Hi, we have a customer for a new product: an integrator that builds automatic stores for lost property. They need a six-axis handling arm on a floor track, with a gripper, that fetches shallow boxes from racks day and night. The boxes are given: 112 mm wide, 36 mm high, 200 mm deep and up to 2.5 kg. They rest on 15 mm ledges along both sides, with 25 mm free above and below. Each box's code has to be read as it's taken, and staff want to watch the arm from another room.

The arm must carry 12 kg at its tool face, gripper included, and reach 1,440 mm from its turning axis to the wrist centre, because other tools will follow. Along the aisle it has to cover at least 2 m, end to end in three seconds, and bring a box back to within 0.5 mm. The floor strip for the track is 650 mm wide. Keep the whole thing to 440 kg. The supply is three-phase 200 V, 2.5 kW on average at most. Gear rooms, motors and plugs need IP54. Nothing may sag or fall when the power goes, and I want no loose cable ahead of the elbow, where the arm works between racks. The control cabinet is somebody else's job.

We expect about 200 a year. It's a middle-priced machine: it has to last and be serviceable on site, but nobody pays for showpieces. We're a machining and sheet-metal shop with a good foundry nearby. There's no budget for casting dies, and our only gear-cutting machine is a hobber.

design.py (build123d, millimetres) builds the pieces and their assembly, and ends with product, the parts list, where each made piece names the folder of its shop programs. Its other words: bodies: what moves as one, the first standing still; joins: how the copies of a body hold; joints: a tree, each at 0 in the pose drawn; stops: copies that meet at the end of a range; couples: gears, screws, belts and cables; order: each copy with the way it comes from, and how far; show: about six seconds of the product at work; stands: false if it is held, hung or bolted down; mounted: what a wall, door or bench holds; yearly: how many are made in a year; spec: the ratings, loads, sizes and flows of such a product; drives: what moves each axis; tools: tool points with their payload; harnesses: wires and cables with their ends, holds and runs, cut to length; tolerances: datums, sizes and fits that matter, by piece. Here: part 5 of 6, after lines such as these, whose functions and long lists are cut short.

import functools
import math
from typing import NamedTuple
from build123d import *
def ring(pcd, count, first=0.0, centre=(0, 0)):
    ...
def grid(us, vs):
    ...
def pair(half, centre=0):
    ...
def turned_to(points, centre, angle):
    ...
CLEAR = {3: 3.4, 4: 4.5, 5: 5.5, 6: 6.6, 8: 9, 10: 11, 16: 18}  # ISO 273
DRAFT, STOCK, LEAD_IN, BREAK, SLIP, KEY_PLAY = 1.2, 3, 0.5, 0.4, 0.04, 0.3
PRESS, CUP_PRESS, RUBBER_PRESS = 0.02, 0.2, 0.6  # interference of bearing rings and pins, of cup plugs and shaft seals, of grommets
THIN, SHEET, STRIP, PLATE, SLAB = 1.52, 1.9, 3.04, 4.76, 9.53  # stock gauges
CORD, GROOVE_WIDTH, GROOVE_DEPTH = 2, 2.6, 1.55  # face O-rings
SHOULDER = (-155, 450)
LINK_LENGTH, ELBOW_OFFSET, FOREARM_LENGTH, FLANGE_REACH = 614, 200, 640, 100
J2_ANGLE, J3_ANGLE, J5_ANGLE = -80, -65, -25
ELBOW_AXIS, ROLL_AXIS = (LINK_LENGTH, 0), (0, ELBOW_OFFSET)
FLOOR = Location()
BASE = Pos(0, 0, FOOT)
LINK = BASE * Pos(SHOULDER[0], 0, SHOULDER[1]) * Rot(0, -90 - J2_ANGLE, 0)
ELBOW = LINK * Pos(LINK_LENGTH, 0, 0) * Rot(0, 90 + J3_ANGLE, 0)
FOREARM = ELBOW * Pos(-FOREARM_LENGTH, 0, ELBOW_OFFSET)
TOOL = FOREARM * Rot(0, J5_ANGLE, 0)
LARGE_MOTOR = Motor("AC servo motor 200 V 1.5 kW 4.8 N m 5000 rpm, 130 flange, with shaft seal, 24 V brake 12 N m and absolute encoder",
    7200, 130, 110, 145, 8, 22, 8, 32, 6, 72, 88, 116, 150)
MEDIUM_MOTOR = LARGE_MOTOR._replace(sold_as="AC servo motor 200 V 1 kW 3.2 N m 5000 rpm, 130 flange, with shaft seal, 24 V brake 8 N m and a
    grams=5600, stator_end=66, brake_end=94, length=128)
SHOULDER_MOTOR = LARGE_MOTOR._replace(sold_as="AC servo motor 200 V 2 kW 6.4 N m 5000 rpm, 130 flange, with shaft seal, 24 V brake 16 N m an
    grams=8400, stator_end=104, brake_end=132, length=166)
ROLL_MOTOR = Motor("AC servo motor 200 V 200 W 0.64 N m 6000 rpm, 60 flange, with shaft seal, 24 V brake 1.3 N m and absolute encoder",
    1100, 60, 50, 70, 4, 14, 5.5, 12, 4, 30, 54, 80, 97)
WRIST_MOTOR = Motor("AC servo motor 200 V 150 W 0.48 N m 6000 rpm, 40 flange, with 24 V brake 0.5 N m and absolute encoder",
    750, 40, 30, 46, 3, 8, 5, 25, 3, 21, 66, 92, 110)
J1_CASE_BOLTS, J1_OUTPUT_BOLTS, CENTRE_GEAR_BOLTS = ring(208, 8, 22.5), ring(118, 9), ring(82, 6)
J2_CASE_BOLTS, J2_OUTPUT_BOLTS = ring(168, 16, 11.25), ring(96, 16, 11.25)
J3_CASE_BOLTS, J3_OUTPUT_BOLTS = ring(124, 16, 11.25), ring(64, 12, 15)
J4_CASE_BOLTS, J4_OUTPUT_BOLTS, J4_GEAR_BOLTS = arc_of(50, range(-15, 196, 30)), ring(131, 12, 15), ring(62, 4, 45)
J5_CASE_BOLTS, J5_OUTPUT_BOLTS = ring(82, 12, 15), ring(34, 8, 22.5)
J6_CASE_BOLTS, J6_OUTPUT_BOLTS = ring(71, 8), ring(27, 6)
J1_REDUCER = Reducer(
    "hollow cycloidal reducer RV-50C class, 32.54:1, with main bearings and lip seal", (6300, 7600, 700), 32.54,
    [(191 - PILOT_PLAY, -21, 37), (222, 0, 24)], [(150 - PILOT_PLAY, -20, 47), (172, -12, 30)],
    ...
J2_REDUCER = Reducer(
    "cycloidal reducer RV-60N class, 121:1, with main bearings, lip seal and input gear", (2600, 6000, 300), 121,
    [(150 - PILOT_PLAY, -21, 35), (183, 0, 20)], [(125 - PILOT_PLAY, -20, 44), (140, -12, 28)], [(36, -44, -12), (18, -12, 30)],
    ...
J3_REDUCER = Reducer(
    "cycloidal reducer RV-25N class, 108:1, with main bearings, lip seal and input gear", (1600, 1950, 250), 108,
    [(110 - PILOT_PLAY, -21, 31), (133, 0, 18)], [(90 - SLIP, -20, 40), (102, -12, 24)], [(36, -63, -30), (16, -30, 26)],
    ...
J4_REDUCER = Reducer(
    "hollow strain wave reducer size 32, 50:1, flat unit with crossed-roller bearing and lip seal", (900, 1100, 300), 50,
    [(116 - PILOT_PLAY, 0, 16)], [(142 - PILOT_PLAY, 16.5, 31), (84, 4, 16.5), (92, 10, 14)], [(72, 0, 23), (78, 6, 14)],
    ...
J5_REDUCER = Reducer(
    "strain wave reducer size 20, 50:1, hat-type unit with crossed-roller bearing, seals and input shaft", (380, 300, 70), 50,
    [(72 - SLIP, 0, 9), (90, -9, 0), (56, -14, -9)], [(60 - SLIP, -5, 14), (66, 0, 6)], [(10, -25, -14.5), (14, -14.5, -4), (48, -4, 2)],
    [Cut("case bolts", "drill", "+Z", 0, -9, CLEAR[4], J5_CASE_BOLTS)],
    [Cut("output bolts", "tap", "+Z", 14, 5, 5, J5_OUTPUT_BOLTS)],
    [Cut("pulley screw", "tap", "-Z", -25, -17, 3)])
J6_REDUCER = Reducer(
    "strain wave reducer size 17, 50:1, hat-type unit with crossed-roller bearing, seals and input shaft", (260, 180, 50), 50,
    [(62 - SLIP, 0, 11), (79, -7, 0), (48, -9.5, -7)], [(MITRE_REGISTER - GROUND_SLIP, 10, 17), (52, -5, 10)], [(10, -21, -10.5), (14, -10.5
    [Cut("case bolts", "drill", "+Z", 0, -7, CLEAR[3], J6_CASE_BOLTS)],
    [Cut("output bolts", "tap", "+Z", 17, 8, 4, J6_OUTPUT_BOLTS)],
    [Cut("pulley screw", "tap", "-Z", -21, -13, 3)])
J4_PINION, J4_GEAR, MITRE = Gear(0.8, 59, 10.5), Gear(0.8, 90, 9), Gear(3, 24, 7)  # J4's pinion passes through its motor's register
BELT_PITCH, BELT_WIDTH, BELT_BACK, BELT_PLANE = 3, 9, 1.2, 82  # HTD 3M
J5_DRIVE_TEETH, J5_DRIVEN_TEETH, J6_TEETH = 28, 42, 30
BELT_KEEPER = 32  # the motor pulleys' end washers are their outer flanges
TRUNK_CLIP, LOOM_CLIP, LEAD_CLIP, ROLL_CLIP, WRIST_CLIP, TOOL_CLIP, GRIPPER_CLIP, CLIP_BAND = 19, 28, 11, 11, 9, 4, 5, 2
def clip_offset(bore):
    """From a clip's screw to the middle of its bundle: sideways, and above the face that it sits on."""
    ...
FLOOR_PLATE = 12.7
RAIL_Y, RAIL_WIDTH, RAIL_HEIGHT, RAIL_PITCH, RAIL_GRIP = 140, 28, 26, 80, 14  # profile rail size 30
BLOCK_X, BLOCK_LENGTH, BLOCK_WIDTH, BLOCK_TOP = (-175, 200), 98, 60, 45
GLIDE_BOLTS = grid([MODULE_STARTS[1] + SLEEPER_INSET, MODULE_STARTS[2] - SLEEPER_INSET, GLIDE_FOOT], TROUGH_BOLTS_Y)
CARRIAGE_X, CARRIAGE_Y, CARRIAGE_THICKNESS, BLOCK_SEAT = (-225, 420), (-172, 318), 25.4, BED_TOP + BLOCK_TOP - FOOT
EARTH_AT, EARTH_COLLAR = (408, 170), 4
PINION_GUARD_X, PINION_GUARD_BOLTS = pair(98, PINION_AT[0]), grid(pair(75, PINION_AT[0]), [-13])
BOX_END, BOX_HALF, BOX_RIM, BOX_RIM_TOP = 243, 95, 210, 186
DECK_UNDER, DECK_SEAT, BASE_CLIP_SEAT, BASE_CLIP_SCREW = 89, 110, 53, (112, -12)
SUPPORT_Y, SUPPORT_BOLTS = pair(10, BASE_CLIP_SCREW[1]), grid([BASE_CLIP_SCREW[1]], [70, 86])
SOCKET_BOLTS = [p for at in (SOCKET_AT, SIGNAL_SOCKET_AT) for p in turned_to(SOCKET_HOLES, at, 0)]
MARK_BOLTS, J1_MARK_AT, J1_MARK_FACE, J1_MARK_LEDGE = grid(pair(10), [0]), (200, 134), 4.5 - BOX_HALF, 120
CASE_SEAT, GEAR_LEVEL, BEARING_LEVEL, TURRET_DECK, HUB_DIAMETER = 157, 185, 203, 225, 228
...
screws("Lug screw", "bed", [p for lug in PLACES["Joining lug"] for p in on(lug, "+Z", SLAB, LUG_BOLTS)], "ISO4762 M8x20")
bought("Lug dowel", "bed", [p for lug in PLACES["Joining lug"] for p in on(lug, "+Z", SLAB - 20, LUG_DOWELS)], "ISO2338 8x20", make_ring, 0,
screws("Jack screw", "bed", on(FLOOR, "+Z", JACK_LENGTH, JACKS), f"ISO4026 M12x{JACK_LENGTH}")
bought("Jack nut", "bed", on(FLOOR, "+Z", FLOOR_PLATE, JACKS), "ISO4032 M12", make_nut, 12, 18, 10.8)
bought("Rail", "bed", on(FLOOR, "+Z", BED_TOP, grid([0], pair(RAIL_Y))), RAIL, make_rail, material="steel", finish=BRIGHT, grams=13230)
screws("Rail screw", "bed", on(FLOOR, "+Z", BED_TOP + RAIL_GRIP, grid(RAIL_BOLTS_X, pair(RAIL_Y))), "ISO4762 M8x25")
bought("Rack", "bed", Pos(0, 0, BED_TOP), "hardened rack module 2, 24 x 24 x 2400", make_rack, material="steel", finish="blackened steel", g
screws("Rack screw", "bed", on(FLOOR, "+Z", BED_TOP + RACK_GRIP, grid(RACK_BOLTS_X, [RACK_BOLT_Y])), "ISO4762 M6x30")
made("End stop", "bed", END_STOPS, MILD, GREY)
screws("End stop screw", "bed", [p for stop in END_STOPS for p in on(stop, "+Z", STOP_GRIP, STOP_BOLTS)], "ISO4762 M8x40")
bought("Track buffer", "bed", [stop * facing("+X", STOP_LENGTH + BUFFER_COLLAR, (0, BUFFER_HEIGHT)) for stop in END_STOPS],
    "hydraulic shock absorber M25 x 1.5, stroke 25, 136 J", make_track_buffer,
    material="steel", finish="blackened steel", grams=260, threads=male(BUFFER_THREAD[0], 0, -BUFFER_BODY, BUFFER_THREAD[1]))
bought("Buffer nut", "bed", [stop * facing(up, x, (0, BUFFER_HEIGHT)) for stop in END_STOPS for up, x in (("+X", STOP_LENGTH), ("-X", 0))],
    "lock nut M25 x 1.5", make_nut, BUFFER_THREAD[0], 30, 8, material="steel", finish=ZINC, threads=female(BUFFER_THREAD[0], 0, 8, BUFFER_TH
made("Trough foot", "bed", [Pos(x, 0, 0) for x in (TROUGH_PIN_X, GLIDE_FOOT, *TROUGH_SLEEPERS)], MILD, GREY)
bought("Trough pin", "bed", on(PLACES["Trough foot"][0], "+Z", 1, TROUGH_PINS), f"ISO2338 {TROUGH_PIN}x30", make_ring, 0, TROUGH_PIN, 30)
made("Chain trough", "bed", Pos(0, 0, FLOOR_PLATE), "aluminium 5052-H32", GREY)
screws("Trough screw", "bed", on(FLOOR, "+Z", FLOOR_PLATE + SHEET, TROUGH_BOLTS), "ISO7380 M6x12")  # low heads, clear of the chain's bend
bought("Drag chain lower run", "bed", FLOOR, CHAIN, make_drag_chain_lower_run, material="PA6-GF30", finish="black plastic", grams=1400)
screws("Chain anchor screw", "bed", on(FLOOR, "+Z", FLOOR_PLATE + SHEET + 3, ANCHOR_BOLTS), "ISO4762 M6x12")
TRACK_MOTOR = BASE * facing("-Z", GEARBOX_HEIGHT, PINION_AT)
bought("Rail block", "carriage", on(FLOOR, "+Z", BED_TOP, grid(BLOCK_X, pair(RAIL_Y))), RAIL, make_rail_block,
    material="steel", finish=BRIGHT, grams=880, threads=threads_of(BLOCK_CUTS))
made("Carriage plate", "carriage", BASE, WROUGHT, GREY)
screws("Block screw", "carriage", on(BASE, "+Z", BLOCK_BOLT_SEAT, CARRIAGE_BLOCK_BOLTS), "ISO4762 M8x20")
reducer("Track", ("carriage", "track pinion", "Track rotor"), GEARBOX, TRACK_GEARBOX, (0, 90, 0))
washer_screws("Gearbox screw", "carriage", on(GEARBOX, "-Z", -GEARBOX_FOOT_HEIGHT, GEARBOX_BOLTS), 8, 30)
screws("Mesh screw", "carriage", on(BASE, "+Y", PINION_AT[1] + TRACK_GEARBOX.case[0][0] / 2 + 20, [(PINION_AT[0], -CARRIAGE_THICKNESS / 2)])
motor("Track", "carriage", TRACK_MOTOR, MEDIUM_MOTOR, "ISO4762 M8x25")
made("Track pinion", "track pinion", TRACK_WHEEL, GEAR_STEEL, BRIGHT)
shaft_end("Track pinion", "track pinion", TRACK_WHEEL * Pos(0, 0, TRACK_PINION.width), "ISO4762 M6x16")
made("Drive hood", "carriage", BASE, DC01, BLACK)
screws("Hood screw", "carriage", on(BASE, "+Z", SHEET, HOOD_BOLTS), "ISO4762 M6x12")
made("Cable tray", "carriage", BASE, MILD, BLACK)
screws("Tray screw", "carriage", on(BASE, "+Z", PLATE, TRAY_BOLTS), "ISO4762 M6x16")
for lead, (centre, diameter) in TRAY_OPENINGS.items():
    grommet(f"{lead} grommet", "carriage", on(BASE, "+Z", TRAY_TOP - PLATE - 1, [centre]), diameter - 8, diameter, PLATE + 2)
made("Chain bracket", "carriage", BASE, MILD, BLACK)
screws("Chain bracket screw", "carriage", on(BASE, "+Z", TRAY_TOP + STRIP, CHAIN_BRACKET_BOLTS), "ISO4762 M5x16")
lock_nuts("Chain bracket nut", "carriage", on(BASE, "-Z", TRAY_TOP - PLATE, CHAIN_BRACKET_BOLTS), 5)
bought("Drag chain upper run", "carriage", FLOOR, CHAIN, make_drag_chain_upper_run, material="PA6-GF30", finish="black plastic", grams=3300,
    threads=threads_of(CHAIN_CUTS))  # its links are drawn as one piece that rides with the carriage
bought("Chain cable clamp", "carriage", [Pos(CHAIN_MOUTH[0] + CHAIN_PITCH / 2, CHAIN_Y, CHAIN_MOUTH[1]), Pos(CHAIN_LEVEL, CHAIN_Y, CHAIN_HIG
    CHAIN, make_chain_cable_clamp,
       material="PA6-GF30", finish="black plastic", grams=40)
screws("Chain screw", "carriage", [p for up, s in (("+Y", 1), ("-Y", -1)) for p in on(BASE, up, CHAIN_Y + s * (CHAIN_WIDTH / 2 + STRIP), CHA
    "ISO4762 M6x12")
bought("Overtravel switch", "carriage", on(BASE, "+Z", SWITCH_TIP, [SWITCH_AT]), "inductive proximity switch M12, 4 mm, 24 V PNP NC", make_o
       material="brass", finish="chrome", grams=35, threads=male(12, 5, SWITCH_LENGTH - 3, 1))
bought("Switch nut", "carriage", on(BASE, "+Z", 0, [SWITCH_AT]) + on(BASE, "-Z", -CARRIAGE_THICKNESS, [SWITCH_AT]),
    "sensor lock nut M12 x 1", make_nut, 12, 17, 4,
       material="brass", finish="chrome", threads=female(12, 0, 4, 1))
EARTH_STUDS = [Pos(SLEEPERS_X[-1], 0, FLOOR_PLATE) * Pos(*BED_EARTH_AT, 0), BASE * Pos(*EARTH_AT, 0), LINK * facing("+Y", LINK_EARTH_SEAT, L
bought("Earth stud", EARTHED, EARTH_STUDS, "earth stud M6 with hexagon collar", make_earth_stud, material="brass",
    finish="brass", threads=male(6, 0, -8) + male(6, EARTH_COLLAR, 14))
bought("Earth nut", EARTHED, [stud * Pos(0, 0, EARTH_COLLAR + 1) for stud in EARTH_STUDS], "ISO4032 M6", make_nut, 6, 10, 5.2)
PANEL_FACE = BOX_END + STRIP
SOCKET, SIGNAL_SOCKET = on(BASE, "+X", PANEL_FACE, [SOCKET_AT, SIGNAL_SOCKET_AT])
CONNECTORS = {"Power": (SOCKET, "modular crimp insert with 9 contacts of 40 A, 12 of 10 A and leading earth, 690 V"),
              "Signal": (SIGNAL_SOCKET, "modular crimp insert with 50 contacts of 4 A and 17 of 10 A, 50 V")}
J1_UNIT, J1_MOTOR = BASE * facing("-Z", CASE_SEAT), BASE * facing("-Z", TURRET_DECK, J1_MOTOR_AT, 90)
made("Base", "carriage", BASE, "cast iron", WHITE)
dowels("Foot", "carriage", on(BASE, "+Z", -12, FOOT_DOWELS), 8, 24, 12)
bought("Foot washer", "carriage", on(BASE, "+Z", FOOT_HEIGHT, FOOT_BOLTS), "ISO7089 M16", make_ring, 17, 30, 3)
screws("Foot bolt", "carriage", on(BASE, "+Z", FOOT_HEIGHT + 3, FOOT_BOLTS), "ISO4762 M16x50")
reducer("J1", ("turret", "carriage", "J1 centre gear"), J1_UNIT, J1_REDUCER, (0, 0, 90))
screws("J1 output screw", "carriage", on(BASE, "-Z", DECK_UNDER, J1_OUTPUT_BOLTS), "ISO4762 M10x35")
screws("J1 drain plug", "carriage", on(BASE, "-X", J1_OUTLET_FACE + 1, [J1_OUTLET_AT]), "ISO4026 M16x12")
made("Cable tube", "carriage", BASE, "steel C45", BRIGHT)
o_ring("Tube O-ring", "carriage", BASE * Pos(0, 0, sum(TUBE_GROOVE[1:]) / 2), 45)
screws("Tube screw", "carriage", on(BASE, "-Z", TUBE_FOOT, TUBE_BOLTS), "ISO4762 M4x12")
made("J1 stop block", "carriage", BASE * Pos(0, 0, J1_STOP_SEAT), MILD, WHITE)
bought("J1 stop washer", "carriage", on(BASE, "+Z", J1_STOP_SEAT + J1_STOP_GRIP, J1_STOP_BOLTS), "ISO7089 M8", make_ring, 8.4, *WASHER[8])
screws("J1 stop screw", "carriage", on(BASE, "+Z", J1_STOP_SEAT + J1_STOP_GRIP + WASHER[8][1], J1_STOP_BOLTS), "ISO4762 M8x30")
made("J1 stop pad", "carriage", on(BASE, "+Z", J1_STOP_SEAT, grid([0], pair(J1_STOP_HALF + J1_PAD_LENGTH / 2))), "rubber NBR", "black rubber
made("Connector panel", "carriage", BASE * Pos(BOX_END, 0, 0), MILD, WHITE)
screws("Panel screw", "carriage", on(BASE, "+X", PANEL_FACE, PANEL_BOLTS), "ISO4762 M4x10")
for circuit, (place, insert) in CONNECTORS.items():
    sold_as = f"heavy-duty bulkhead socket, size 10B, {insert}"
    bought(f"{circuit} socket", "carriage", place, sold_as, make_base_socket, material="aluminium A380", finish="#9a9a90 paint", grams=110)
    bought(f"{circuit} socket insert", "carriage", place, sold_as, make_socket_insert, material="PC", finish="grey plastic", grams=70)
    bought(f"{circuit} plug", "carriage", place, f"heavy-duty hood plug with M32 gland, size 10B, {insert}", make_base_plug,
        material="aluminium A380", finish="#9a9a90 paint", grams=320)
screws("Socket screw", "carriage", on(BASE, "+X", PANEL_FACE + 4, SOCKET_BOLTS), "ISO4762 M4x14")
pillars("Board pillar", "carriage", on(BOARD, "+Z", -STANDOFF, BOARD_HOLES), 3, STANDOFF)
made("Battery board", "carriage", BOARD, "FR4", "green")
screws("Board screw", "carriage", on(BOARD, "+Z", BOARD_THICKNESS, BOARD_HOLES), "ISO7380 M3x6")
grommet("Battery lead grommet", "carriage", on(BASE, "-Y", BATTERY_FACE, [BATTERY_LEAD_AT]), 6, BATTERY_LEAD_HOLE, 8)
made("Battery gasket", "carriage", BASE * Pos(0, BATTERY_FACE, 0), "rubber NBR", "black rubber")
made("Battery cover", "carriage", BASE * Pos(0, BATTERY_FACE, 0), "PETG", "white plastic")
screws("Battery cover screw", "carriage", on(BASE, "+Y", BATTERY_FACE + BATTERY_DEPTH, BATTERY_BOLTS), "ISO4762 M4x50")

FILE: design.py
# ---- turret and J2
J2_UNIT, J2_MOTOR = BASE * facing("+Y", J2_SEAT, SHOULDER), BASE * facing("+Y", CHEEK_NEAR, SHOULDER)
CENTRE_WHEEL, J1_WHEEL = BASE * facing("+Z", GEAR_LEVEL, turn=-90), BASE * facing("+Z", GEAR_LEVEL, J1_MOTOR_AT, -90)
made("Turret", "turret", BASE, "ductile iron", WHITE)
screws("J1 case screw", "turret", on(J1_UNIT, "+Z", J1_REDUCER.case[1][2], J1_CASE_BOLTS), "ISO4762 M8x40")
made("J1 centre gear", "J1 centre gear", CENTRE_WHEEL, GEAR_STEEL, BRIGHT)
screws("Centre gear screw" + LOCKED, "J1 centre gear", on(CENTRE_WHEEL, "+Z", CENTRE_GEAR_GRIP, CENTRE_GEAR_BOLTS), "ISO4762 M5x14")
bearing("Centre gear bearing", "J1 centre gear", "turret", BASE * Pos(0, 0, BEARING_LEVEL), "deep groove ball bearing 6811", GEAR_BEARING, 84)
lip_seal("Tube seal", "turret", BASE * facing("-Z", TURRET_DECK), TUBE_SEAL)
motor("J1", "turret", J1_MOTOR, LARGE_MOTOR, "ISO4762 M8x25")
made("J1 pinion", "J1 rotor", J1_WHEEL, GEAR_STEEL, BRIGHT)
shaft_end("J1 pinion", "J1 rotor", J1_WHEEL * facing("-Z", PINION_RECESS), "ISO4762 M6x16")
bought("J1 grease nipple", "turret", on(BASE, "+Z", TURRET_DECK, [NIPPLE_AT]), "extended grease nipple M8",
    make_grease_nipple, material="steel", finish=ZINC, threads=male(8, 0, -8))
spacers("Mast spacer", "turret", on(BASE, "+Z", TURRET_DECK, MAST_BOLTS))
made("Harness mast", "turret", BASE, MILD, BLACK)
screws("Mast screw", "turret", on(BASE, "+Z", TURRET_DECK + SPACER + STRIP, MAST_BOLTS), "ISO4762 M5x25")
made("Loom plate", "turret", BASE * Pos(0, 0, LOOM_SEAT), MILD, WHITE)
screws("Loom plate screw", "turret", on(BASE, "+Z", LOOM_SEAT + SLAB, LOOM_PLATE_BOLTS), "ISO4762 M6x20")
bought("Transport spacer", "turret", on(BASE, "+Z", TAIL_TOP, [TRANSPORT_BOLT_AT]), f"spacer sleeve {CLEAR[10]} x 20 x {SPACER}", make_ring,
    CLEAR[10], 20, SPACER, material="steel", finish=ZINC)  # the shipping bracket goes in its place
screws("Accessory screw", "turret", on(BASE, "+Z", RIM_LUG_TOP, [RIM_LUG_AT]), "ISO4762 M5x10")
screws("Transport bolt", "turret", on(BASE, "+Z", TAIL_TOP + SPACER, [TRANSPORT_BOLT_AT]), "ISO4762 M10x30")
LEAD_BRACKET_FACE = CHEEK_NEAR - STOCK - SHEET
made("Lead bracket", "turret", BASE * Pos(0, LEAD_BRACKET_FACE, 0), DC01, WHITE)
screws("Lead bracket screw", "turret", on(BASE, "-Y", LEAD_BRACKET_FACE, CHEEK_FIXTURE[2:3]), "ISO7380 M5x10")
reducer("J2", ("turret", "link", "J2 rotor"), J2_UNIT, J2_REDUCER, (0, -90 - J2_ANGLE, 0))
screws("J2 case screw", "turret", on(J2_UNIT, "+Z", J2_REDUCER.case[1][2], J2_CASE_BOLTS), "ISO4762 M8x35")
motor("J2", "turret", J2_MOTOR, SHOULDER_MOTOR, "ISO4762 M8x25")
screws("J2 draw bolt" + LOCKED, "J2 rotor", on(J2_UNIT, "+Z", J2_REDUCER.input[1][2]), "ISO4762 M6x60")
bought("J2 stop buffer", "turret", on(BASE, "+Z", J2_BUFFER_SEAT, [J2_BUFFER_AT]), "polyurethane buffer {} x {} with M{} stud".format(*J2_BUFFER),
    make_buffer, *J2_BUFFER, material="TPU", finish="black rubber", grams=75, threads=male(J2_BUFFER[2], 0, -12))

# ---- link
ZERO_MARKS = [LINK * facing("-Y", face, centre, lean) for centre, lean, _, face in LINK_BLOCKS] + on(BASE, "-Y", J1_MARK_FACE, [J1_MARK_AT])
MARKED = ["link", "link", "carriage"]
J3_STOP = LINK * facing("-Y", LINK_NEAR + 1, J3_STOP_AT, J3_STOP_LEAN)
made("Link", "link", LINK, CAST_ALLOY, WHITE)
for joint, bolts in (("J2", J2_OUTPUT_BOLTS), ("J3", turned_to(J3_OUTPUT_BOLTS, ELBOW_AXIS, 0))):
    washer_screws(f"{joint} output screw", "link", on(LINK, "+Y", LINK_WEB, bolts), 8, 30)
screws("Draw bolt plug", "link", on(LINK, "+Y", LINK_WEB, [(0, 0), ELBOW_AXIS]), "ISO4026 M16x12")
screws("Hub drain plug", "link", on(LINK, "+Y", LINK_WEB, [(0, -18), (LINK_LENGTH, -18)]), "ISO4026 M8x8")
for side_name, up, level in (("Near", "-Y", LINK_NEAR + PLUG_DEPTH), ("Far", "+Y", LINK_FAR - PLUG_DEPTH)):
    bought(f"{side_name} core plug", "link", on(LINK, up, level, CORE_HOLES), f"cup plug DIN 443, {CORE_HOLE} mm", make_cup,
        CORE_HOLE + CUP_PRESS, 10, material="steel", finish="#d8dad0 paint")
for joint, (centre, recess) in HUBS.items():
    made(f"{joint} hub cover", "link", on(LINK, "+Y", HUB_COVER_SEAT, [centre]), DC01, WHITE)
screws("Hub cover screw", "link", on(LINK, "+Y", HUB_COVER_SEAT + SHEET, [p for centre, d in HUBS.values() for p in ring(d + HUB_COVER_RIM, 4, 45, centre)]),
    "ISO7380 M4x8")
made("Zero mark", MARKED, ZERO_MARKS, "stainless steel 304", "stainless steel")
screws("Zero mark screw", [body for body in MARKED for _ in MARK_BOLTS], [p for mark in ZERO_MARKS for p in on(mark, "+Z", THIN, MARK_BOLTS)], "ISO7380 M3x6")
made("J3 stop block", "link", J3_STOP, MILD, "#d9c47a paint")
dowels("Stop block", "link", on(J3_STOP, "+Z", -10, J3_STOP_DOWELS), 6, 20, 10)
screws("J3 stop screw", "link", on(J3_STOP, "+Z", J3_STOP_HEIGHT - 9), "ISO4762 M8x30", "blackened steel")

# ---- elbow housing, J3 and J4
J3_UNIT, J3_MOTOR = ELBOW * facing("+Y", J3_SEAT), ELBOW * facing("+Y", J3_MOTOR_FACE, turn=180)
J4_UNIT, J4_MOTOR = ELBOW * facing("-X", J4_SEAT, ROLL_AXIS), ELBOW * facing("-X", J4_MOTOR_FACE, J4_MOTOR_AT, -90)
J4_PHASE = 180 / J4_PINION.teeth
J4_WHEEL, J4_RING = J4_MOTOR * Rot(0, 0, J4_PHASE) * Pos(0, 0, ROLL_MOTOR.shoulder), ELBOW * facing("+X", J4_SEAT + 1, ROLL_AXIS, 90)
CAMERA = "bullet network camera, 48 V PoE, 5 W, with sun hood and foot"
made("Elbow housing", "elbow", ELBOW, CAST_ALLOY, WHITE)
reducer("J3", ("elbow", "link", "J3 rotor"), J3_UNIT, J3_REDUCER, (0, -90 - J3_ANGLE, 180))
screws("J3 case screw", "elbow", on(J3_UNIT, "+Z", J3_REDUCER.case[1][2], J3_CASE_BOLTS), "ISO4762 M5x30")
motor("J3", "elbow", J3_MOTOR, MEDIUM_MOTOR, "ISO4762 M8x25")
screws("J3 draw bolt" + LOCKED, "J3 rotor", on(J3_UNIT, "+Z", J3_REDUCER.input[1][2]), "ISO4762 M6x75")
made("J3 stop lug", "elbow", ELBOW, MILD, WHITE)
bought("Stop lug dowel", "elbow", on(ELBOW, "+Y", J3_SEAT - 16, J3_LUG_DOWEL), "ISO2338 10x30", make_ring, 0, 10, 30)
screws("Stop lug screw", "elbow", on(ELBOW, "+Y", J3_SEAT + J3_LUG_GRIP, J3_LUG_BOLTS), "ISO4762 M8x35")
made("Stop pad", ["turret", "elbow", "elbow"], [on_lug(BASE, SHOULDER, J2_LUG_PAD, -1), *(on_lug(ELBOW, (0, 0), *seat) for seat in J3_LUG_PADS)],
    "rubber NBR", "black rubber")
screws("Grease inlet plug", ["turret", "elbow"], on(BASE, "+X", J2_INLET_FACE - 1.5, [J2_INLET_AT]) + on(ELBOW, "-Z", J3_INLET_FACE + 1, [J3_INLET_AT]),
    "ISO4026 M10x10")
made("Neck hatch", "elbow", on(ELBOW, "-Y", HATCH_FACE, [HATCH_AT]), MILD, WHITE)
screws("Hatch screw", "elbow", on(PLACES["Neck hatch"][0], "+Z", STRIP, HATCH_BOLTS), "ISO7380 M4x10")
made("Elbow guard", "elbow", ELBOW * Pos(ELBOW_REAR, 0, 0), "aluminium 5052-H32", WHITE)
screws("Guard screw", "elbow", on(ELBOW, "+X", ELBOW_REAR + PLATE, GUARD_BOLTS), "ISO4762 M5x14")
made("J4 gear case", "elbow", ELBOW, WROUGHT, "aluminium")
screws("J4 grease plug", "elbow", [ELBOW * facing(up, axis + ROLL_RADIUS - 0.5, at) for up, axis, at in J4_PORTS], "ISO4026 M6x6")
screws("J4 gear case screw", "elbow", on(ELBOW, "+X", J4_MOTOR_FACE, J4_MOUNT_BOLTS), "ISO4762 M4x18")
o_ring("J4 case O-ring", "elbow", J4_UNIT * Pos(0, 0, GROOVE_DEPTH / 2), J4_CASE_SEAL)
o_ring("Pipe O-ring", ["elbow", "forearm"], [ELBOW * facing("+X", COVER_SEAL_AT, ROLL_AXIS), J4_UNIT * Pos(0, 0, 26)], PIPE_OUTER)
motor("J4", "elbow", J4_MOTOR, ROLL_MOTOR, "ISO4762 M4x14", J4_PHASE)
made("J4 pinion", "J4 rotor", J4_WHEEL, GEAR_STEEL, BRIGHT)
shaft_end("J4 pinion", "J4 rotor", J4_WHEEL * Pos(0, 0, J4_PINION_HUB), "ISO7380 M4x10")
reducer("J4", ("elbow", "forearm", "J4 wave generator"), J4_UNIT, J4_REDUCER, (180, 0, 0))
washer_screws("J4 case screw", "elbow", on(ELBOW, "+X", BULKHEAD, turned_to(J4_CASE_BOLTS, ROLL_AXIS, 0)), 5, 20)
made("J4 gear", "J4 wave generator", J4_RING, GEAR_STEEL, BRIGHT)
screws("J4 gear screw" + LOCKED, "J4 wave generator", on(J4_RING, "+Z", J4_GEAR.width, J4_GEAR_BOLTS), "ISO7380 M3x20")
made("Drum cover", "elbow", ELBOW, CAST_ALLOY, WHITE)
screws("Drum cover screw", "elbow", on(ELBOW, "+X", ROLL_REAR + DRUM_COVER_GRIP, DRUM_COVER_BOLTS), "ISO4762 M4x20")
grommet("J4 lead grommet", "elbow", on(ELBOW, "-X", COVER_END - COVER_STEP + 1, [LEAD_HOLE_AT]), 12, 24, 4)
made("Guide pipe", "elbow", on(ELBOW, "+X", PIPE_FRONT, [ROLL_AXIS]), "stainless steel 304", "stainless steel")
made("Entry bracket", "elbow", ELBOW, MILD, BLACK)
screws("Entry bracket screw", "elbow", on(ELBOW, "+X", COVER_END + STRIP, ENTRY_BOLTS), "ISO4762 M5x10")
spacers("Entry spacer", "elbow", on(ELBOW, "-Y", ENTRY_Y - STRIP / 2, [ENTRY_CLIP]))

made("Camera bracket", "elbow", ELBOW, DC01, WHITE)
screws("Camera bracket screw", "elbow", on(ELBOW, "+Z", CAMERA_SEAT + SHEET, CAMERA_PAD_BOLTS), "ISO4762 M5x10")
bought("Camera", "elbow", ELBOW, CAMERA, make_camera, material="aluminium A380", finish=WHITE, grams=420, threads=threads_of(CAMERA_CUTS))
bought("Camera lens", "elbow", ELBOW, CAMERA, make_camera_lens, material="PC", finish="black plastic", grams=110)
screws("Camera screw", "elbow", [p for up, s in (("+Y", 1), ("-Y", -1)) for p in on(ELBOW, up, s * (CAMERA_FOOT_HALF + SHEET), CAMERA_BOLTS)], "ISO4762 M5x10")

# ---- forearm, J5 and J6
J5_UNIT, J5_MOTOR = FOREARM * facing("+Y", -WEB_FACE), FOREARM * facing("-Y", -WEB_FACE, J5_MOTOR_AT, 180)
J6_UNIT, J6_MOTOR = FOREARM * facing("-Y", TRUNNION_FACE), FOREARM * facing("+Y", WEB_FACE, J6_MOTOR_AT)
BEVEL_PHASE = 180 / MITRE.teeth
BEVEL = TOOL * facing("+Y", 0, turn=BEVEL_PHASE)
made("Forearm", "forearm", FOREARM, CAST_ALLOY, WHITE)
screws("Cheek plug", "forearm", on(FOREARM, "-Y", -FORK_HALF - 5, FOREARM_FIXTURE[2:]) + on(FOREARM, "+Y", FORK_HALF + 5, [FOREARM_FIXTURE[0], *FOREARM_FIXTURE[2:], ROLL_CLIP_SCREW]),
    "ISO4026 M5x5")
grommet("Roll grommet", "forearm", on(FOREARM, "-X", FOREARM_END), 2 * ROLL_CLIP, PASSAGE, 8)  # guides the bundle and lets it turn
grommet("Cheek grommet", "forearm", on(FOREARM, "+Y", FORK_HALF, [CHEEK_HOLE_AT]), WRIST_CLIP, CHEEK_HOLE, 5)
screws("J4 output screw", "forearm", on(J4_UNIT, "-Z", J4_REDUCER.output_cuts[-1].floor, J4_OUTPUT_BOLTS), "ISO4762 M4x18")
made("Wrist motor plate", "forearm", [FOREARM * Pos(spot("Y", y, *at)) for y, at in ((-WEB_FACE - STRIP, J5_MOTOR_AT), (WEB_FACE, J6_MOTOR_AT))], MILD, ZINC)
reducer("J5", ("forearm", "wrist", "J5 wave generator"), J5_UNIT, J5_REDUCER, (0, J5_ANGLE, 0))
screws("J5 case screw", "forearm", on(J5_UNIT, "-Z", J5_REDUCER.case[1][1], J5_CASE_BOLTS), "ISO4762 M4x16")
made("Wrist trunnion", "forearm", on(FOREARM, "+Y", 0), "aluminium 7075-T6", "aluminium")
screws("Trunnion screw", "forearm", on(FOREARM, "+Y", TRUNNION_FACE, TRUNNION_BOLTS), "ISO4762 M4x12")
reducer("J6", ("forearm", "J6 bevel gear", "J6 wave generator"), J6_UNIT, J6_REDUCER, (0, -J5_ANGLE - BEVEL_PHASE, 0))
screws("J6 case screw", "forearm", on(J6_UNIT, "-Z", J6_REDUCER.case[1][1], J6_CASE_BOLTS), "ISO4762 M3x12")
for joint, up, side, place, at, teeth, belt in (("J5", "-Y", -1, J5_MOTOR, J5_MOTOR_AT, (J5_DRIVE_TEETH, J5_DRIVEN_TEETH), 687),
    ("J6", "+Y", 1, J6_MOTOR, J6_MOTOR_AT, (J6_TEETH, J6_TEETH), 510)):
    motor(joint, "forearm", place, WRIST_MOTOR, "ISO4762 M3x8")
    screws(f"{joint} plate screw", "forearm", on(FOREARM, up, side * (WEB_FACE + STRIP), turned_to(MOTOR_PLATE_BOLTS, at, 0)), "ISO4762 M4x10")
    wheels = (("motor pulley", f"{joint} rotor", place * Pos(0, 0, BELT_PLANE - WEB_FACE), WRIST_MOTOR.shaft, BELT_PLANE - WEB_FACE - WRIST_MOTOR.shoulder),
              ("driven pulley", f"{joint} wave generator", FOREARM * facing(up, side * BELT_PLANE), 10, 5.5))
    for (wheel, body, where, shaft, hub), count in zip(wheels, teeth):
        bought(f"{joint} {wheel}", body, where, f"timing pulley HTD 3M, {count} teeth, bore {shaft} with keyway",
            make_pulley, count, shaft, hub, material=WROUGHT, finish="aluminium")
        shaft_end(f"{joint} {wheel}", body, where * Pos(0, 0, 5.5), "ISO4762 M3x8", BELT_KEEPER if wheel == "motor pulley" else None)
    bought(f"{joint} belt", "forearm", FOREARM * Pos(0, side * BELT_PLANE, 0), f"toothed belt HTD {belt}-3M, 3 mm pitch, {BELT_WIDTH} wide",
        make_belt, at, *teeth, material="rubber CR", finish="black rubber", grams=12)
made("Near cheek cover", "forearm", FOREARM, CAST_ALLOY, WHITE)
made("Far cheek cover", "forearm", FOREARM, CAST_ALLOY, WHITE)
screws("Cheek screw", "forearm", [p for up, s in (("-Y", -1), ("+Y", 1)) for p in on(FOREARM, up, s * (CHEEK_FACE + CHEEK_BOLT_GRIP), CHEEK_BOLTS)],
    "ISO4762 M4x16")

# ---- wrist and flange
FLANGE = TOOL * facing("-X", 0)
made("J6 bevel gear", "J6 bevel gear", BEVEL, PREHARDENED, BRIGHT)
made("Bevel gear shim", "J6 bevel gear", BEVEL * Pos(0, 0, MITRE_SEAT), DC01, BRIGHT)
screws("Bevel gear screw" + LOCKED, "J6 bevel gear", on(BEVEL, "-Z", MITRE_SEAT - MITRE_GRIP, J6_OUTPUT_BOLTS), "ISO4762 M4x18")
made("Wrist housing", "wrist", TOOL, CAST_ALLOY, WHITE)
washer_screws("J5 output screw", "wrist", on(TOOL, "+Y", 3 + EAR_GRIP - EAR_FACE, J5_OUTPUT_BOLTS), 5, 20)
bearing("Ear bearing", "forearm", "wrist", FOREARM * facing("+Y", EAR_BEARING_AT), "sealed deep groove ball bearing 6812-2RS", EAR_BEARING, 104)
bought("Ear end cap", "wrist", on(TOOL, "+Y", END_CAP_SEAT), "rubber-coated sealing end cap {} x {}".format(*END_CAP), make_cup,
    END_CAP[0] + CUP_PRESS, END_CAP[1], material="steel", finish="black rubber")
grommet("Wrist grommet", "wrist", on(TOOL, "-X", -SLEEVE_SEAT), TOOL_CLIP, PASSAGE, 6)
screws("Wrist grease plug", "wrist", [TOOL * facing(up, s * (WRIST_PORT_FACE - 1), WRIST_PORT_AT) for up, s in (("+Z", 1), ("-Z", -1))], "ISO4026 M8x8")
bearing("Flange bearing", "flange", "wrist", FLANGE * Pos(0, 0, FLANGE_BEARING_AT), "crossed-roller bearing RA7008", FLANGE_BEARING, 100)
made("Wrist cap", "wrist", TOOL, WROUGHT, WHITE)
screws("Wrist cap screw", "wrist", on(TOOL, "-X", WRIST_FACE - WRIST_CAP_GRIP, WRIST_CAP_BOLTS), "ISO4762 M4x20")
lip_seal("Flange seal", "wrist", TOOL * facing("+X", WRIST_CAP_END), FLANGE_SEAL)
made("Tool flange", "flange", FLANGE, PREHARDENED, BRIGHT, threads=male(LOCK_THREAD, THREAD_RELIEF[2], LOCK_END, LOCK_PITCH))
made("Flange shim", "flange", FLANGE * Pos(0, 0, FLANGE_SHOULDER), DC01, BRIGHT)
made("Seal sleeve", "wrist", FLANGE, "stainless steel 304", "stainless steel")
o_ring("Hollow O-ring", "flange", FLANGE * Pos(0, 0, HOLLOW_SEAL_AT), SLEEVE)
o_ring("Wrist cap O-ring", "wrist", TOOL * facing("-X", CAP_SEAL_AT), FLANGE_BEARING[1])
SLIP_RING_UNIT = "capsule slip ring 22 x 26 with leads, 4 circuits of 3 A at 240 V, gold on gold, for RS-485, 250 rpm"
bought("Slip ring stub", "wrist", FLANGE * Pos(0, 0, SLIP_RING_AT - SLIP_RING_STUB[1]), SLIP_RING_UNIT, make_slip_ring_stub,
    material="PC", finish="black plastic", grams=3)
bought("Slip ring capsule", "flange", FLANGE * Pos(0, 0, SLIP_RING_AT), SLIP_RING_UNIT, make_slip_ring_capsule,
    material="PC", finish="black plastic", grams=15)
for name, body, level, grips, width in (("Stub bush", "wrist", SLEEVE_END - 8, SLIP_RING_STUB[0], 8), ("Capsule bush", "flange", SLIP_RING_AT + 5, SLIP_RING[0], 16)):
    bought(name, body, FLANGE * Pos(0, 0, level), f"rubber bush {grips - RUBBER_PRESS:g} x {PASSAGE} x {width}", make_ring,
        grips - RUBBER_PRESS, PASSAGE + RUBBER_PRESS, width, material="rubber NBR", finish="black rubber")
made("Lock ring", "flange", FLANGE, "steel C45", BRIGHT, threads=female(LOCK_THREAD, LOCK_AT, LOCK_END, LOCK_PITCH))

# ---- gripper
ACTUATOR = "electric rod actuator 24 V 20 W, servo motor with encoder and driver, self-locking lead screw, 100 N"
JAW_GUIDE = "miniature profile rail guide MGN12H, rail 95 long, with block"
made("Gripper adapter", "flange", TOOL, WROUGHT, WHITE)
bought("Tool dowel", "flange", on(TOOL, "+X", -FLANGE_REACH - 5, [(0, TOOL_DOWEL_RADIUS)]), f"ISO2338 {TOOL_DOWEL}x10", make_ring, 0, TOOL_DOWEL, 10)
screws("Tool screw", "flange", on(TOOL, "-X", -FLANGE_REACH - ADAPTER_GRIP, FLANGE_BOLTS), "ISO4762 M4x12")
made("Gripper frame", "flange", TOOL, WROUGHT, WHITE)
dowels("Frame", "flange", on(TOOL, "+X", ADAPTER_FACE - 7, ADAPTER_DOWELS), 6, 20, 7)
screws("Frame screw", "flange", on(TOOL, "+X", ADAPTER_BACK - 6, ADAPTER_BOLTS), "ISO4762 M5x20")
grommet("Tool cable grommet", "flange", on(TOOL, "-X", ADAPTER_FACE), TOOL_CLIP, 30, 8)
made("Blade finger", "flange", [TOOL * Pos(0, y, 0) for y in pair(TINE_Y)], WROUGHT, WHITE)
made("Blade pad", "flange", [TOOL * Pos(0, y, BLADE_FACE) for y in pair(TINE_Y)], "rubber NBR", "#e4e4de rubber")
screws("Blade screw", "flange", on(TOOL, "+Z", -47, grid(TINE_BOLTS, pair(TINE_Y))), "ISO4762 M4x20")
bought("Gripper actuator", "flange", TOOL, ACTUATOR, make_jaw_actuator, material=WROUGHT, finish=BLACK, grams=190, threads=threads_of(ACTUATOR_CUTS))
screws("Actuator screw", "flange", on(TOOL, "+Z", GRIPPER_SHELF, ACTUATOR_BOLTS), "ISO4762 M4x16")
bought("Code reader", "flange", TOOL, "fixed 2D code reader with box-present sensor, 24 V 3 W, RS-485", make_code_reader,
    material=WROUGHT, finish=WHITE, grams=140, threads=threads_of(READER_CUTS))
screws("Reader screw", "flange", on(TOOL, "+X", -163, READER_BOLTS), "ISO4762 M4x12")
made("Gripper cover", "flange", [TOOL * Pos(0, y, 0) for y in (-GRIPPER_HALF - THIN, GRIPPER_HALF)], "aluminium 5052-H32", WHITE)
screws("Gripper cover screw", "flange", [p for up, s in (("-Y", -1), ("+Y", 1)) for p in on(TOOL, up, s * (GRIPPER_HALF + THIN), GRIPPER_COVER_BOLTS)],
    "ISO7380 M3x6")
bought("Gripper actuator rod", "jaw", TOOL, ACTUATOR, make_jaw_actuator_rod, material="steel", finish=BRIGHT, grams=40, threads=threads_of(ROD_CUTS))
made("Clamp finger", "jaw", TOOL, WROUGHT, WHITE)
made("Finger pad", "jaw", TOOL * Pos(0, 0, FINGER_FACE - GRIP_PAD), "rubber NBR", "#e4e4de rubber")
screws("Clamp screw", "jaw", on(TOOL, "+Z", -27, [(ROD_X, 0)]), "ISO4762 M5x16")
bought("Jaw rail", "flange", TOOL, JAW_GUIDE, make_jaw_rail, material="steel", finish=BRIGHT, grams=62)
screws("Jaw rail screw", "flange", on(TOOL, "+Y", GUIDE_SEAT + GUIDE_GRIP, GUIDE_RAIL_BOLTS), "ISO4762 M3x10", "blackened steel")
bought("Jaw block", "jaw", TOOL, JAW_GUIDE, make_jaw_block, material="steel", finish=BRIGHT, grams=54, threads=threads_of(GUIDE_BLOCK_CUTS))
screws("Jaw block screw", "jaw", on(TOOL, "+Y", TAIL_FACE, GUIDE_BLOCK_BOLTS), "ISO4762 M3x12", "blackened steel")

# ---- guard of the track's pinion
made("Pinion guard", "carriage", BASE, DC01, BLACK)
screws("Pinion guard screw", "carriage", on(BASE, "+Y", CARRIAGE_Y[1] + SHEET, PINION_GUARD_BOLTS), "ISO4762 M5x10")

# ---- the chain's glide
made("Glide trough", "bed", Pos(0, 0, FLOOR_PLATE), "aluminium 5052-H32", GREY)
made("Glide shelf", "bed", Pos(0, 0, FLOOR_PLATE + SHEET), "aluminium 5052-H32", GREY)
screws("Glide screw", "bed", on(FLOOR, "+Z", FLOOR_PLATE + 2 * SHEET, GLIDE_BOLTS), "ISO4762 M6x12")

# ---- cable clips; the one in the base comes out with the connector panel
made("Harness support", "carriage", BASE, MILD, ZINC)
screws("Support screw", "carriage", on(BASE, "+X", PANEL_FACE, SUPPORT_BOLTS), "ISO4762 M4x12")
lock_nuts("Panel nut", "carriage", on(BASE, "-X", BOX_END, SOCKET_BOLTS) + on(BASE, "-X", BOX_END - STRIP, SUPPORT_BOLTS), 4)
clips("Base clip", "carriage", on(BASE, "-Z", BASE_CLIP_SEAT, [BASE_CLIP_SCREW], 180), TRUNK_CLIP, "ISO4762 M5x12", STRIP)
clips("Mast clip", "turret", on(BASE, "-Y", clip_offset(TRUNK_CLIP)[1], [MAST_CLIP], -90), TRUNK_CLIP, "ISO4762 M5x30", MAST_STANDOFF + STRIP)
spacers("Mast clip spacer", "turret", on(BASE, "-Y", MAST_Y - STRIP / 2, [MAST_CLIP]), MAST_STANDOFF)
clips("Motor lead clip", "turret", on(BASE, "-Y", LEAD_BRACKET_FACE, CHEEK_FIXTURE[-1:]), LEAD_CLIP, "ISO4762 M5x12")
clips("Turret clip", "turret", [BASE * facing("+Z", LOOM_SEAT + SLAB, at, turn) for at, turn in zip(LOOM_PLATE_CLIPS, (-90, 0))], LOOM_CLIP)
clips("Link clip", "link", [LINK * facing("+Y", LINK_FAR, at, 180 - heading) for at, heading in LINK_CLIPS], LOOM_CLIP)
clips("Entry clip", "elbow", on(ELBOW, "-Y", clip_offset(LOOM_CLIP)[1], [ENTRY_CLIP], ENTRY_HEADING), LOOM_CLIP, "ISO4762 M5x25", SPACER + STRIP)
clips("Forearm clip", "forearm", on(FOREARM, "+Y", WEB_FACE + 2, [WRIST_CLIP_SCREW, FOREARM_FIXTURE[1]]), WRIST_CLIP)
pillars("Roll pillar", "forearm", on(FOREARM, "+Y", -FORK_HALF, [ROLL_CLIP_SCREW]), 5, ROLL_PILLAR)
clips("Roll clip", "forearm", on(FOREARM, "+Y", ROLL_PILLAR - FORK_HALF, [ROLL_CLIP_SCREW]), ROLL_CLIP, "ISO7380 M5x8")
clips("Fork clip", "forearm", on(FOREARM, "+Y", -FORK_HALF, FOREARM_FIXTURE[:2]), TOOL_CLIP, "ISO7380 M5x8")
clips("Gripper clip", "flange", on(TOOL, "+Y", GRIPPER_CLIP_SEAT, [GRIPPER_CLIP_SCREW], -90), GRIPPER_CLIP, "ISO7380 M5x10")


# ================================================================ order of assembly
def at(frame, x=0, y=0, z=0):
    return [round(v, 3) for v in (frame * Pos(x, y, z)).position]


def along(frame, up):
    direction = way(up) if isinstance(up, str) else Vector(up)
    return [round(v, 6) for v in (frame * Pos(direction)).position - frame.position]

def put(names, frame=FLOOR, up="+Z", travel=60):
    names = [names] if isinstance(names, str) else names
    return {"put": [copy for name in names for copy in (every(name) if name in PLACES else [name])], "from": along(frame, up), "travel": travel}


def fit(*names):
    """Screws, plugs, clips and the like go in along their own axes, those that point alike in one step."""
    steps = []
    for name in (name if name in PIECES else name + LOCKED for name in names):
        ways, size = {}, PIECES[name].get("bought", "").rpartition("x")[2]
        for copy, place in zip(every(name), PLACES[name]):
            ways.setdefault(tuple(along(place, "+Z")), []).append(copy)
        steps += [{"put": alike, "from": list(direction), "travel": 15 + (int(size) if size.isdigit() else 15)} for direction, alike in ways.items()]
    return steps


def group(name, steps, frame=FLOOR, up="+Z", travel=120):
    return [{"group": name, "steps": steps}, put("@" + name, frame, up, travel)]


def members(unit):
    return [name for name in PLACES if name.startswith(unit + " ") and name.split()[-1] in ("stator",
        "rotor", "brake", "encoder", "case", "output", "input", "ring")]


def sealed_motor(axis, place, *more, travel=80):
    return [*group(f"{axis} motor", [put(members(f"{axis} motor")), put(f"{axis} motor O-ring", place), *more], place, "-Z", travel), *fit(f"{axis} motor screw")]


def reducer_rings(axis, place):
    return [put(f"{axis} case O-ring", place, "-Z", 80), put(f"{axis} output O-ring", place)]


def sealed_reducer(axis, place):
    return [put(members(f"{axis} reducer")), *reducer_rings(axis, place)]


def wrist_drive(axis, place, plate_copy):
    return [
        *group(f"{axis} motor", [put(members(f"{axis} motor")), put(plate_copy, place), *fit(f"{axis} motor screw", f"{axis} motor pulley")], place, "+Z", 160),
        *fit(f"{axis} plate screw", *(f"{axis} driven pulley{part}" for part in ("", " washer", " screw"))), put(f"{axis} belt", place, "+Z", 30),
        *fit(f"{axis} motor pulley washer", f"{axis} motor pulley screw")]


UNDER_BLOCKS = [screw for screw, place in zip(every("Rail screw"), PLACES["Rail screw"]) if any(abs(place.position.X - x) < BLOCK_LENGTH / 2 + 8
    for x in BLOCK_X)]
ORDER = [
    put(["Sleeper", "Trough foot"]), *[put([f"Bed beam-{k}", f"Bed beam-{k + 1}"], travel=100) for k in (1, 3, 5)],
    *[put([f"Rail seat-{k}", f"Rack seat-{k}"]) for k in (1, 2, 3)], put("Overtravel dog"),
    *fit("Jack screw", "Jack nut", "Joining lug", "Lug screw", "Lug dowel"),
    *[put(name, travel=120) for name in ("Chain trough", "Glide trough", "Glide shelf")], *fit("Trough pin", "Trough screw", "Glide screw"), put(["Rail", "Rail block"]),
    put([screw for screw in every("Rail screw") if screw not in UNDER_BLOCKS]),
    {**put(UNDER_BLOCKS), "aside": {block: [2 * RAIL_PITCH, 0, 0] for block in every("Rail block")}},
    *fit("Rack", "Rack screw", "End stop", "End stop screw", "Track buffer"), *[{**step, "travel": 50} for step in fit("Buffer nut")],
    *group("carriage", [
        put("Carriage plate"), *fit("Foot dowel", "Foot diamond pin"), put("Overtravel switch", travel=90), put("Switch nut-1"), put("Switch nut-2", up="-Z")]),
    *fit("Block screw"),
    *group("track gearbox", [put(members("Track reducer")), *fit("Track pinion", "Track pinion washer", "Track pinion screw")]),
    *fit("Mesh screw", "Gearbox screw"), put("Pinion guard", up="+Y", travel=110), *fit("Pinion guard screw"), *sealed_motor("Track", TRACK_MOTOR),
    *group("pedestal", [
        put("Turret"), put("Tube seal"),
        # The reducer's input sleeve comes loose. It stands on the anvil to take its gear and bearing, and then drops into the reducer.
        *group("J1 reducer", [
            put(["J1 reducer case", "J1 reducer output"]), *reducer_rings("J1", J1_UNIT),
            *group("centre gear", [put("J1 reducer input"), put("J1 centre gear"), *fit("Centre gear screw"), put(members("Centre gear bearing"))])], up="-Z"),
        *fit("J1 case screw"),
        *group("base", [put("Base"), put("J1 stop block"), *fit("J1 stop pad", "J1 stop washer", "J1 stop screw")], up="-Z"),
        *fit("J1 output screw", "J1 drain plug"), *group("cable tube", [put("Cable tube"), put("Tube O-ring", travel=210)], up="-Z", travel=300),
        *fit("Tube screw")], travel=300),
    *[{"put": every(name)[k::2], "path": [[0, 0, 55], [0, side * 90, 0]]} for name in ("Foot washer", "Foot bolt") for k, side in enumerate((-1, 1))],
    *fit("J1 grease nipple"),
    *sealed_motor("J1", J1_MOTOR, put("J1 pinion", J1_MOTOR), *fit("J1 pinion washer", "J1 pinion screw")),
    *fit("Loom plate", "Loom plate screw", "Transport spacer", "Accessory screw", "Transport bolt", "J2 stop buffer"), put("Stop pad-1", PLACES["Stop pad"][0], travel=20),
    put("Lead bracket", up="-Y", travel=15), *fit("Lead bracket screw"),
    *group("J2 reducer", sealed_reducer("J2", J2_UNIT), J2_UNIT), *fit("J2 case screw"),
    *sealed_motor("J2", J2_MOTOR), *fit("J2 draw bolt"),
    *group("link", [put("Link"), *fit("Near core plug", "Far core plug", "Stop block dowel", "Stop block diamond pin", "J3 stop block", "J3 stop screw")],
        up="+Y", travel=160),
    *fit("J2 output screw", "Zero mark", "Zero mark screw"),
    *group("elbow", [
        put("Elbow housing"), *fit("Stop lug dowel"), put("J3 stop lug", up="+Y"), *fit("Stop lug screw"),
        *[put(f"Stop pad-{k + 1}", PLACES["Stop pad"][k], travel=20) for k in (1, 2)],
        *group("J3 reducer", sealed_reducer("J3", J3_UNIT), J3_UNIT), *fit("J3 case screw", "Neck hatch", "Hatch screw"),
        *sealed_motor("J3", J3_MOTOR), *fit("J3 draw bolt"),
        *group("J4 gear case", [put("J4 gear case"), put("Guide pipe", ELBOW, "+X")], ELBOW, "+X", 200),
        *fit("J4 gear case screw", "J4 grease plug")], up="-Y", travel=120),
    *fit("J3 output screw", "Draw bolt plug", "Hub drain plug", "Grease inlet plug", "J2 hub cover", "J3 hub cover", "Hub cover screw"),
    *group("forearm", [
        put("Forearm"), put("Roll grommet", FOREARM, "+X"), put(members("J4 reducer"), FOREARM, "+X"), put(["J4 case O-ring", "Pipe O-ring-2"], FOREARM, "+X"),
        *fit("J4 output screw", "J4 gear", "J4 gear screw"),
        *group("wrist", [
            put("Wrist housing"), put("Seal sleeve", FLANGE, travel=80), *fit("Wrist grease plug"),
            *group("flange", [put("Tool flange"), put("Flange shim", FLANGE), put(members("Flange bearing"), FLANGE), put("Lock ring", FLANGE),
                put("Hollow O-ring", FLANGE, "-Z")], FLANGE), put("Wrist cap O-ring", FLANGE),
            *group("wrist cap", [put("Wrist cap"), put("Flange seal", FLANGE)], FLANGE), *fit("Wrist cap screw")], FOREARM, "-X", 160),
        put(members("J5 reducer"), up="-Y"), *fit("J5 case screw", "J5 output screw"), put("Ear end cap", up="+Y", travel=80),
        *group("J6 drive", [
            put("Wrist trunnion"), put(members("Ear bearing"), up="-Y"), put(members("J6 reducer"), up="+Y"), *fit("J6 case screw"),
            put("Bevel gear shim", up="-Y"), put("J6 bevel gear", up="-Y"), *fit("Bevel gear screw")], up="+Y"),
        *fit("Trunnion screw"), *wrist_drive("J5", J5_MOTOR, "Wrist motor plate-1")], FOREARM, "-X"),
    *fit("J4 case screw"),
    *sealed_motor("J4", J4_MOTOR, *fit("J4 pinion", "J4 pinion washer", "J4 pinion screw"), travel=150),
    put("Elbow guard", ELBOW, "+X"), *fit("Guard screw"), put("Camera bracket", ELBOW), *fit("Camera bracket screw"),
    put(["Camera", "Camera lens"], ELBOW), *fit("Camera screw"),
    *group("slip ring", [put(["Slip ring stub", "Slip ring capsule"]), put("Stub bush", FLANGE, "-Z", 20), put("Capsule bush", FLANGE, "+Z", 40)], FLANGE),
    *group("adapter", [put("Gripper adapter"), *fit("Tool dowel")], FLANGE), *fit("Tool screw"),
    *group("gripper", [
        put("Gripper frame"), *fit("Frame dowel", "Frame diamond pin"), put(["Jaw rail", "Jaw block"], TOOL, "+Y"),
        *[{**put(freed, TOOL, "+Y"), "aside": {"Jaw block-1": along(TOOL, (0, 0, shift))}}
            for freed, shift in ((every("Jaw rail screw")[:2], JAW_OPENS), (every("Jaw rail screw")[2:], -JAW_SHUTS))],
        {"group": "finger", "steps": [put("Clamp finger"), put("Finger pad", TOOL, "-Z")]},
        {"put": ["@finger"], "path": [along(TOOL, (0, 0, 28)), along(TOOL, (-100, 0, 0))]}, *fit("Jaw block screw"),
        # The finger's socket lines the rod up with the guide before the actuator is screwed tight.
        {"put": every("Gripper actuator", "Gripper actuator rod"), "path": [along(TOOL, (0, 0, -35)), along(TOOL, (0, -80, 0))]}, *fit("Actuator screw"),
        put("Blade finger", TOOL), *fit("Blade screw", "Blade pad"),
        *fit("Clamp screw"), put("Code reader", TOOL, "-X"), *fit("Reader screw")], FLANGE),
    *fit("Frame screw"),
    # The arm's harness is threaded here, through the loose drum cover, and J4 is plugged. Cover, split grommets and clips then close round it.
    *group("drum cover", [put("Drum cover"), put("Pipe O-ring-1", ELBOW, "+X"), put("Entry bracket", ELBOW, "+X"), *fit("Entry bracket screw")], ELBOW, "+X", 45),
    *fit("Drum cover screw"),
    *wrist_drive("J6", J6_MOTOR, "Wrist motor plate-2"),

    put("Cheek grommet", up="+Y", travel=40),
    {"put": every("Wrist grommet"), "path": [along(TOOL, (10, 0, 0)), along(TOOL, (0, 0, 110))]},
    {"put": every("Tool cable grommet"), "path": [along(TOOL, (-14, 0, 0)), along(TOOL, (0, 70, 0))]}, *fit("Gripper clip", "Gripper clip screw"),
    *group("connector panel", [
        put("Connector panel"), *[put([f"{circuit} socket", f"{circuit} socket insert"], SOCKET) for circuit in CONNECTORS], put("Harness support", up="-X"),
        *fit("Socket screw", "Support screw", "Panel nut"),
        *fit("Base clip", "Base clip screw", "Base clip nut")], up="+X", travel=160),
    put("Battery lead grommet", up="+Y", travel=20), put("Battery gasket", up="+Y", travel=20), *fit("Board pillar", "Battery board", "Board screw"),
    {"put": every("Battery cover"), "path": [[0, 38, 0], [0, 0, 40], [-30, 0, 0], [0, 120, 0]]}, *fit("Battery cover screw"),
    *fit("Panel screw", "Mast spacer"), *group("mast", [put("Harness mast"), *fit("Mast clip spacer", "Mast clip", "Mast clip screw", "Mast clip nut")]), *fit("Mast screw"),
    *fit("Entry spacer", *(f"{clip} clip{part}" for clip in ("Motor lead", "Turret", "Link", "Entry") for part in ("", " screw")), "Entry clip nut"),
    # The key reaches the fork's clips through the far cheek, before that is plugged.
    *[{"put": every(name), "path": [[0, 25, 0], along(FOREARM, (0, 0, -100))]}
        for name in ("Fork clip", "Fork clip screw", "Roll pillar", "Roll clip", "Roll clip screw")],
    *fit("Cheek plug", "Forearm clip", "Forearm clip screw"),
    put("J4 lead grommet", ELBOW, "+X", 15), put(["Near cheek cover", "Gripper cover-1"], up="-Y"),
    put(["Far cheek cover", "Gripper cover-2"], up="+Y"), *fit("Cheek screw", "Gripper cover screw"),
    put(["Power plug", "Signal plug"], SOCKET), *fit("Earth stud", "Earth nut"),
    *group("cable tray", [put("Cable tray"), put("Chain bracket"), *fit("Chain bracket screw", "Chain bracket nut", "Trunk grommet", "Switch lead grommet")],
        up="+X", travel=260), *fit("Tray screw"),
    put(["Drag chain lower run", "Drag chain upper run", "Chain cable clamp"], travel=150), *fit("Chain anchor screw", "Chain screw"),
    {"put": every("Drive hood"), "path": [[-165, 0, 0], [0, 200, 0]]}, *fit("Hood screw"),
]


# ================================================================ wiring
# The controller stands in a cabinet of its own and is left out; its cables begin at the chain's anchor. Supply rails, all from the cabinet:
#   200 V three-phase, one servo amplifier a motor: J1 7 A (22 A peak), J2 9.3 A (28 A),
#     J3 and track 5 A (17 A), J4 1.6 A (5 A), J5, J6 1.3 A (4 A); each with an earth wire
#   24 V brake supply, one safety output a brake: 0.8 A on the large motors, 0.3 A on the small ones; the brakes close without current
#   5 V, 0.1 A an encoder, with its serial pair in one screened cable to the amplifier's feedback input
#   3.6 V from the battery board in the base, 35 uA an encoder; the track's encoder has its cell in the cabinet
#   24 V tool supply, fused 2 A: gripper actuator 0.85 A and code reader 0.15 A, both on one RS-485 pair, screened beside the phases; overtravel switch to a safety input
#     1.5 mm2 in the chain, AWG20 in the arm, AWG24 and the slip ring in the wrist make 0.55 ohm out and back: 2.3% lost at 1 A, 4.2% at the jaw's peak
#   48 V PoE, 0.1 A: camera
# Phases enter by the power socket, J1 to J3 on its 40 A contacts; all else by the signal socket, the tool supply on its 10 A contacts.
# Earth: each motor by its own core, spliced to the power socket's leading earth contact, which also earths panel and base; link, carriage and bed by their studs.
# Outside the castings the phases lie in conduit or closed sleeve. Through J1 the wires run loose and greased, so that each twists by itself.
# The stop buttons and the cell's door switch act on the cabinet's two-channel stop circuit, which takes torque off all amplifiers and drops the brake supply.
AXES = ("J1", "J2", "J3", "J4", "J5", "J6")
MOTORS = {  # place, kind, wire, amps
    "J1": (J1_MOTOR, LARGE_MOTOR, 16, 7), "J2": (J2_MOTOR, SHOULDER_MOTOR, 14, 9.3),
    "J3": (J3_MOTOR, MEDIUM_MOTOR, 18, 5), "J4": (J4_MOTOR, ROLL_MOTOR, 22, 1.6),
    "J5": (J5_MOTOR, WRIST_MOTOR, 22, 1.3), "J6": (J6_MOTOR, WRIST_MOTOR, 22, 1.3), "Track": (TRACK_MOTOR, MEDIUM_MOTOR, 18, 5)}
POWER_CORES = (("U", "red"), ("V", "white"), ("W", "blue"), ("PE", "green-yellow"), ("BRAKE+", "brown"), ("BRAKE-", "black"))
ENCODER_CORES = (("5V", "red", 0.1), ("0V", "black", 0.1), ("DATA+", "blue", 0.02), ("DATA-", "white", 0.02))
TOOL_CORES = (("24V", "brown", 1), ("0V", "blue", 1), ("A", "white", 0.02), ("B", "black", 0.02))
CAMERA_CORES = (("TX+", "yellow", 0.05), ("RX+", "white", 0.05), ("TX-", "orange", 0.05), ("RX-", "blue", 0.05))  # Ethernet on a four-pole M8 plug


def end(copy, by, frame, point, out, **more):
    return {"on": copy, "by": by, "at": at(frame, *point), "out": along(frame, out), **more}


def motor_ends(axis):
    place, kind = MOTORS[axis][:2]
    plugs = ("M17 7", "M12 8") if kind.flange > 100 else ("Micro-Fit 2x3", "JST PH 6")
    carriers = ("encoder" if kind is ROLL_MOTOR else "brake", "encoder")
    early = {"after": "J6 motor screw-1"} if axis == "J6" else {}  # J6 is plugged before its motor goes in
    return {f"{axis} {what}": end(f"{axis} motor {carrier}-1", plug, place, mouth, out, row=along(place, "+Y" if kind is WRIST_MOTOR else "+X"),
        keyed="axis label and lead length", **early)
            for what, plug, carrier, (mouth, out) in zip(("power", "encoder"), plugs, carriers, sockets(kind))}


def earth_ring(number, out, **more):
    stud = EARTH_STUDS[number - 1]
    return end(f"Earth stud-{number}", "ring M6", stud, (0, 0, EARTH_COLLAR), out, row=along(stud, "+Z"), **more)


def held(name, bore, k=0):
    place, (aside, up) = PLACES[name][k], clip_offset(bore)
    return {"by": f"{name}-{k + 1}", "at": at(place, 0, -aside, up), "along": along(place, "+X")}


def led(frame, *points):
    return [at(frame, *point) for point in points]


def run(cover, *via):
    return {"via": list(via), "cover": cover}
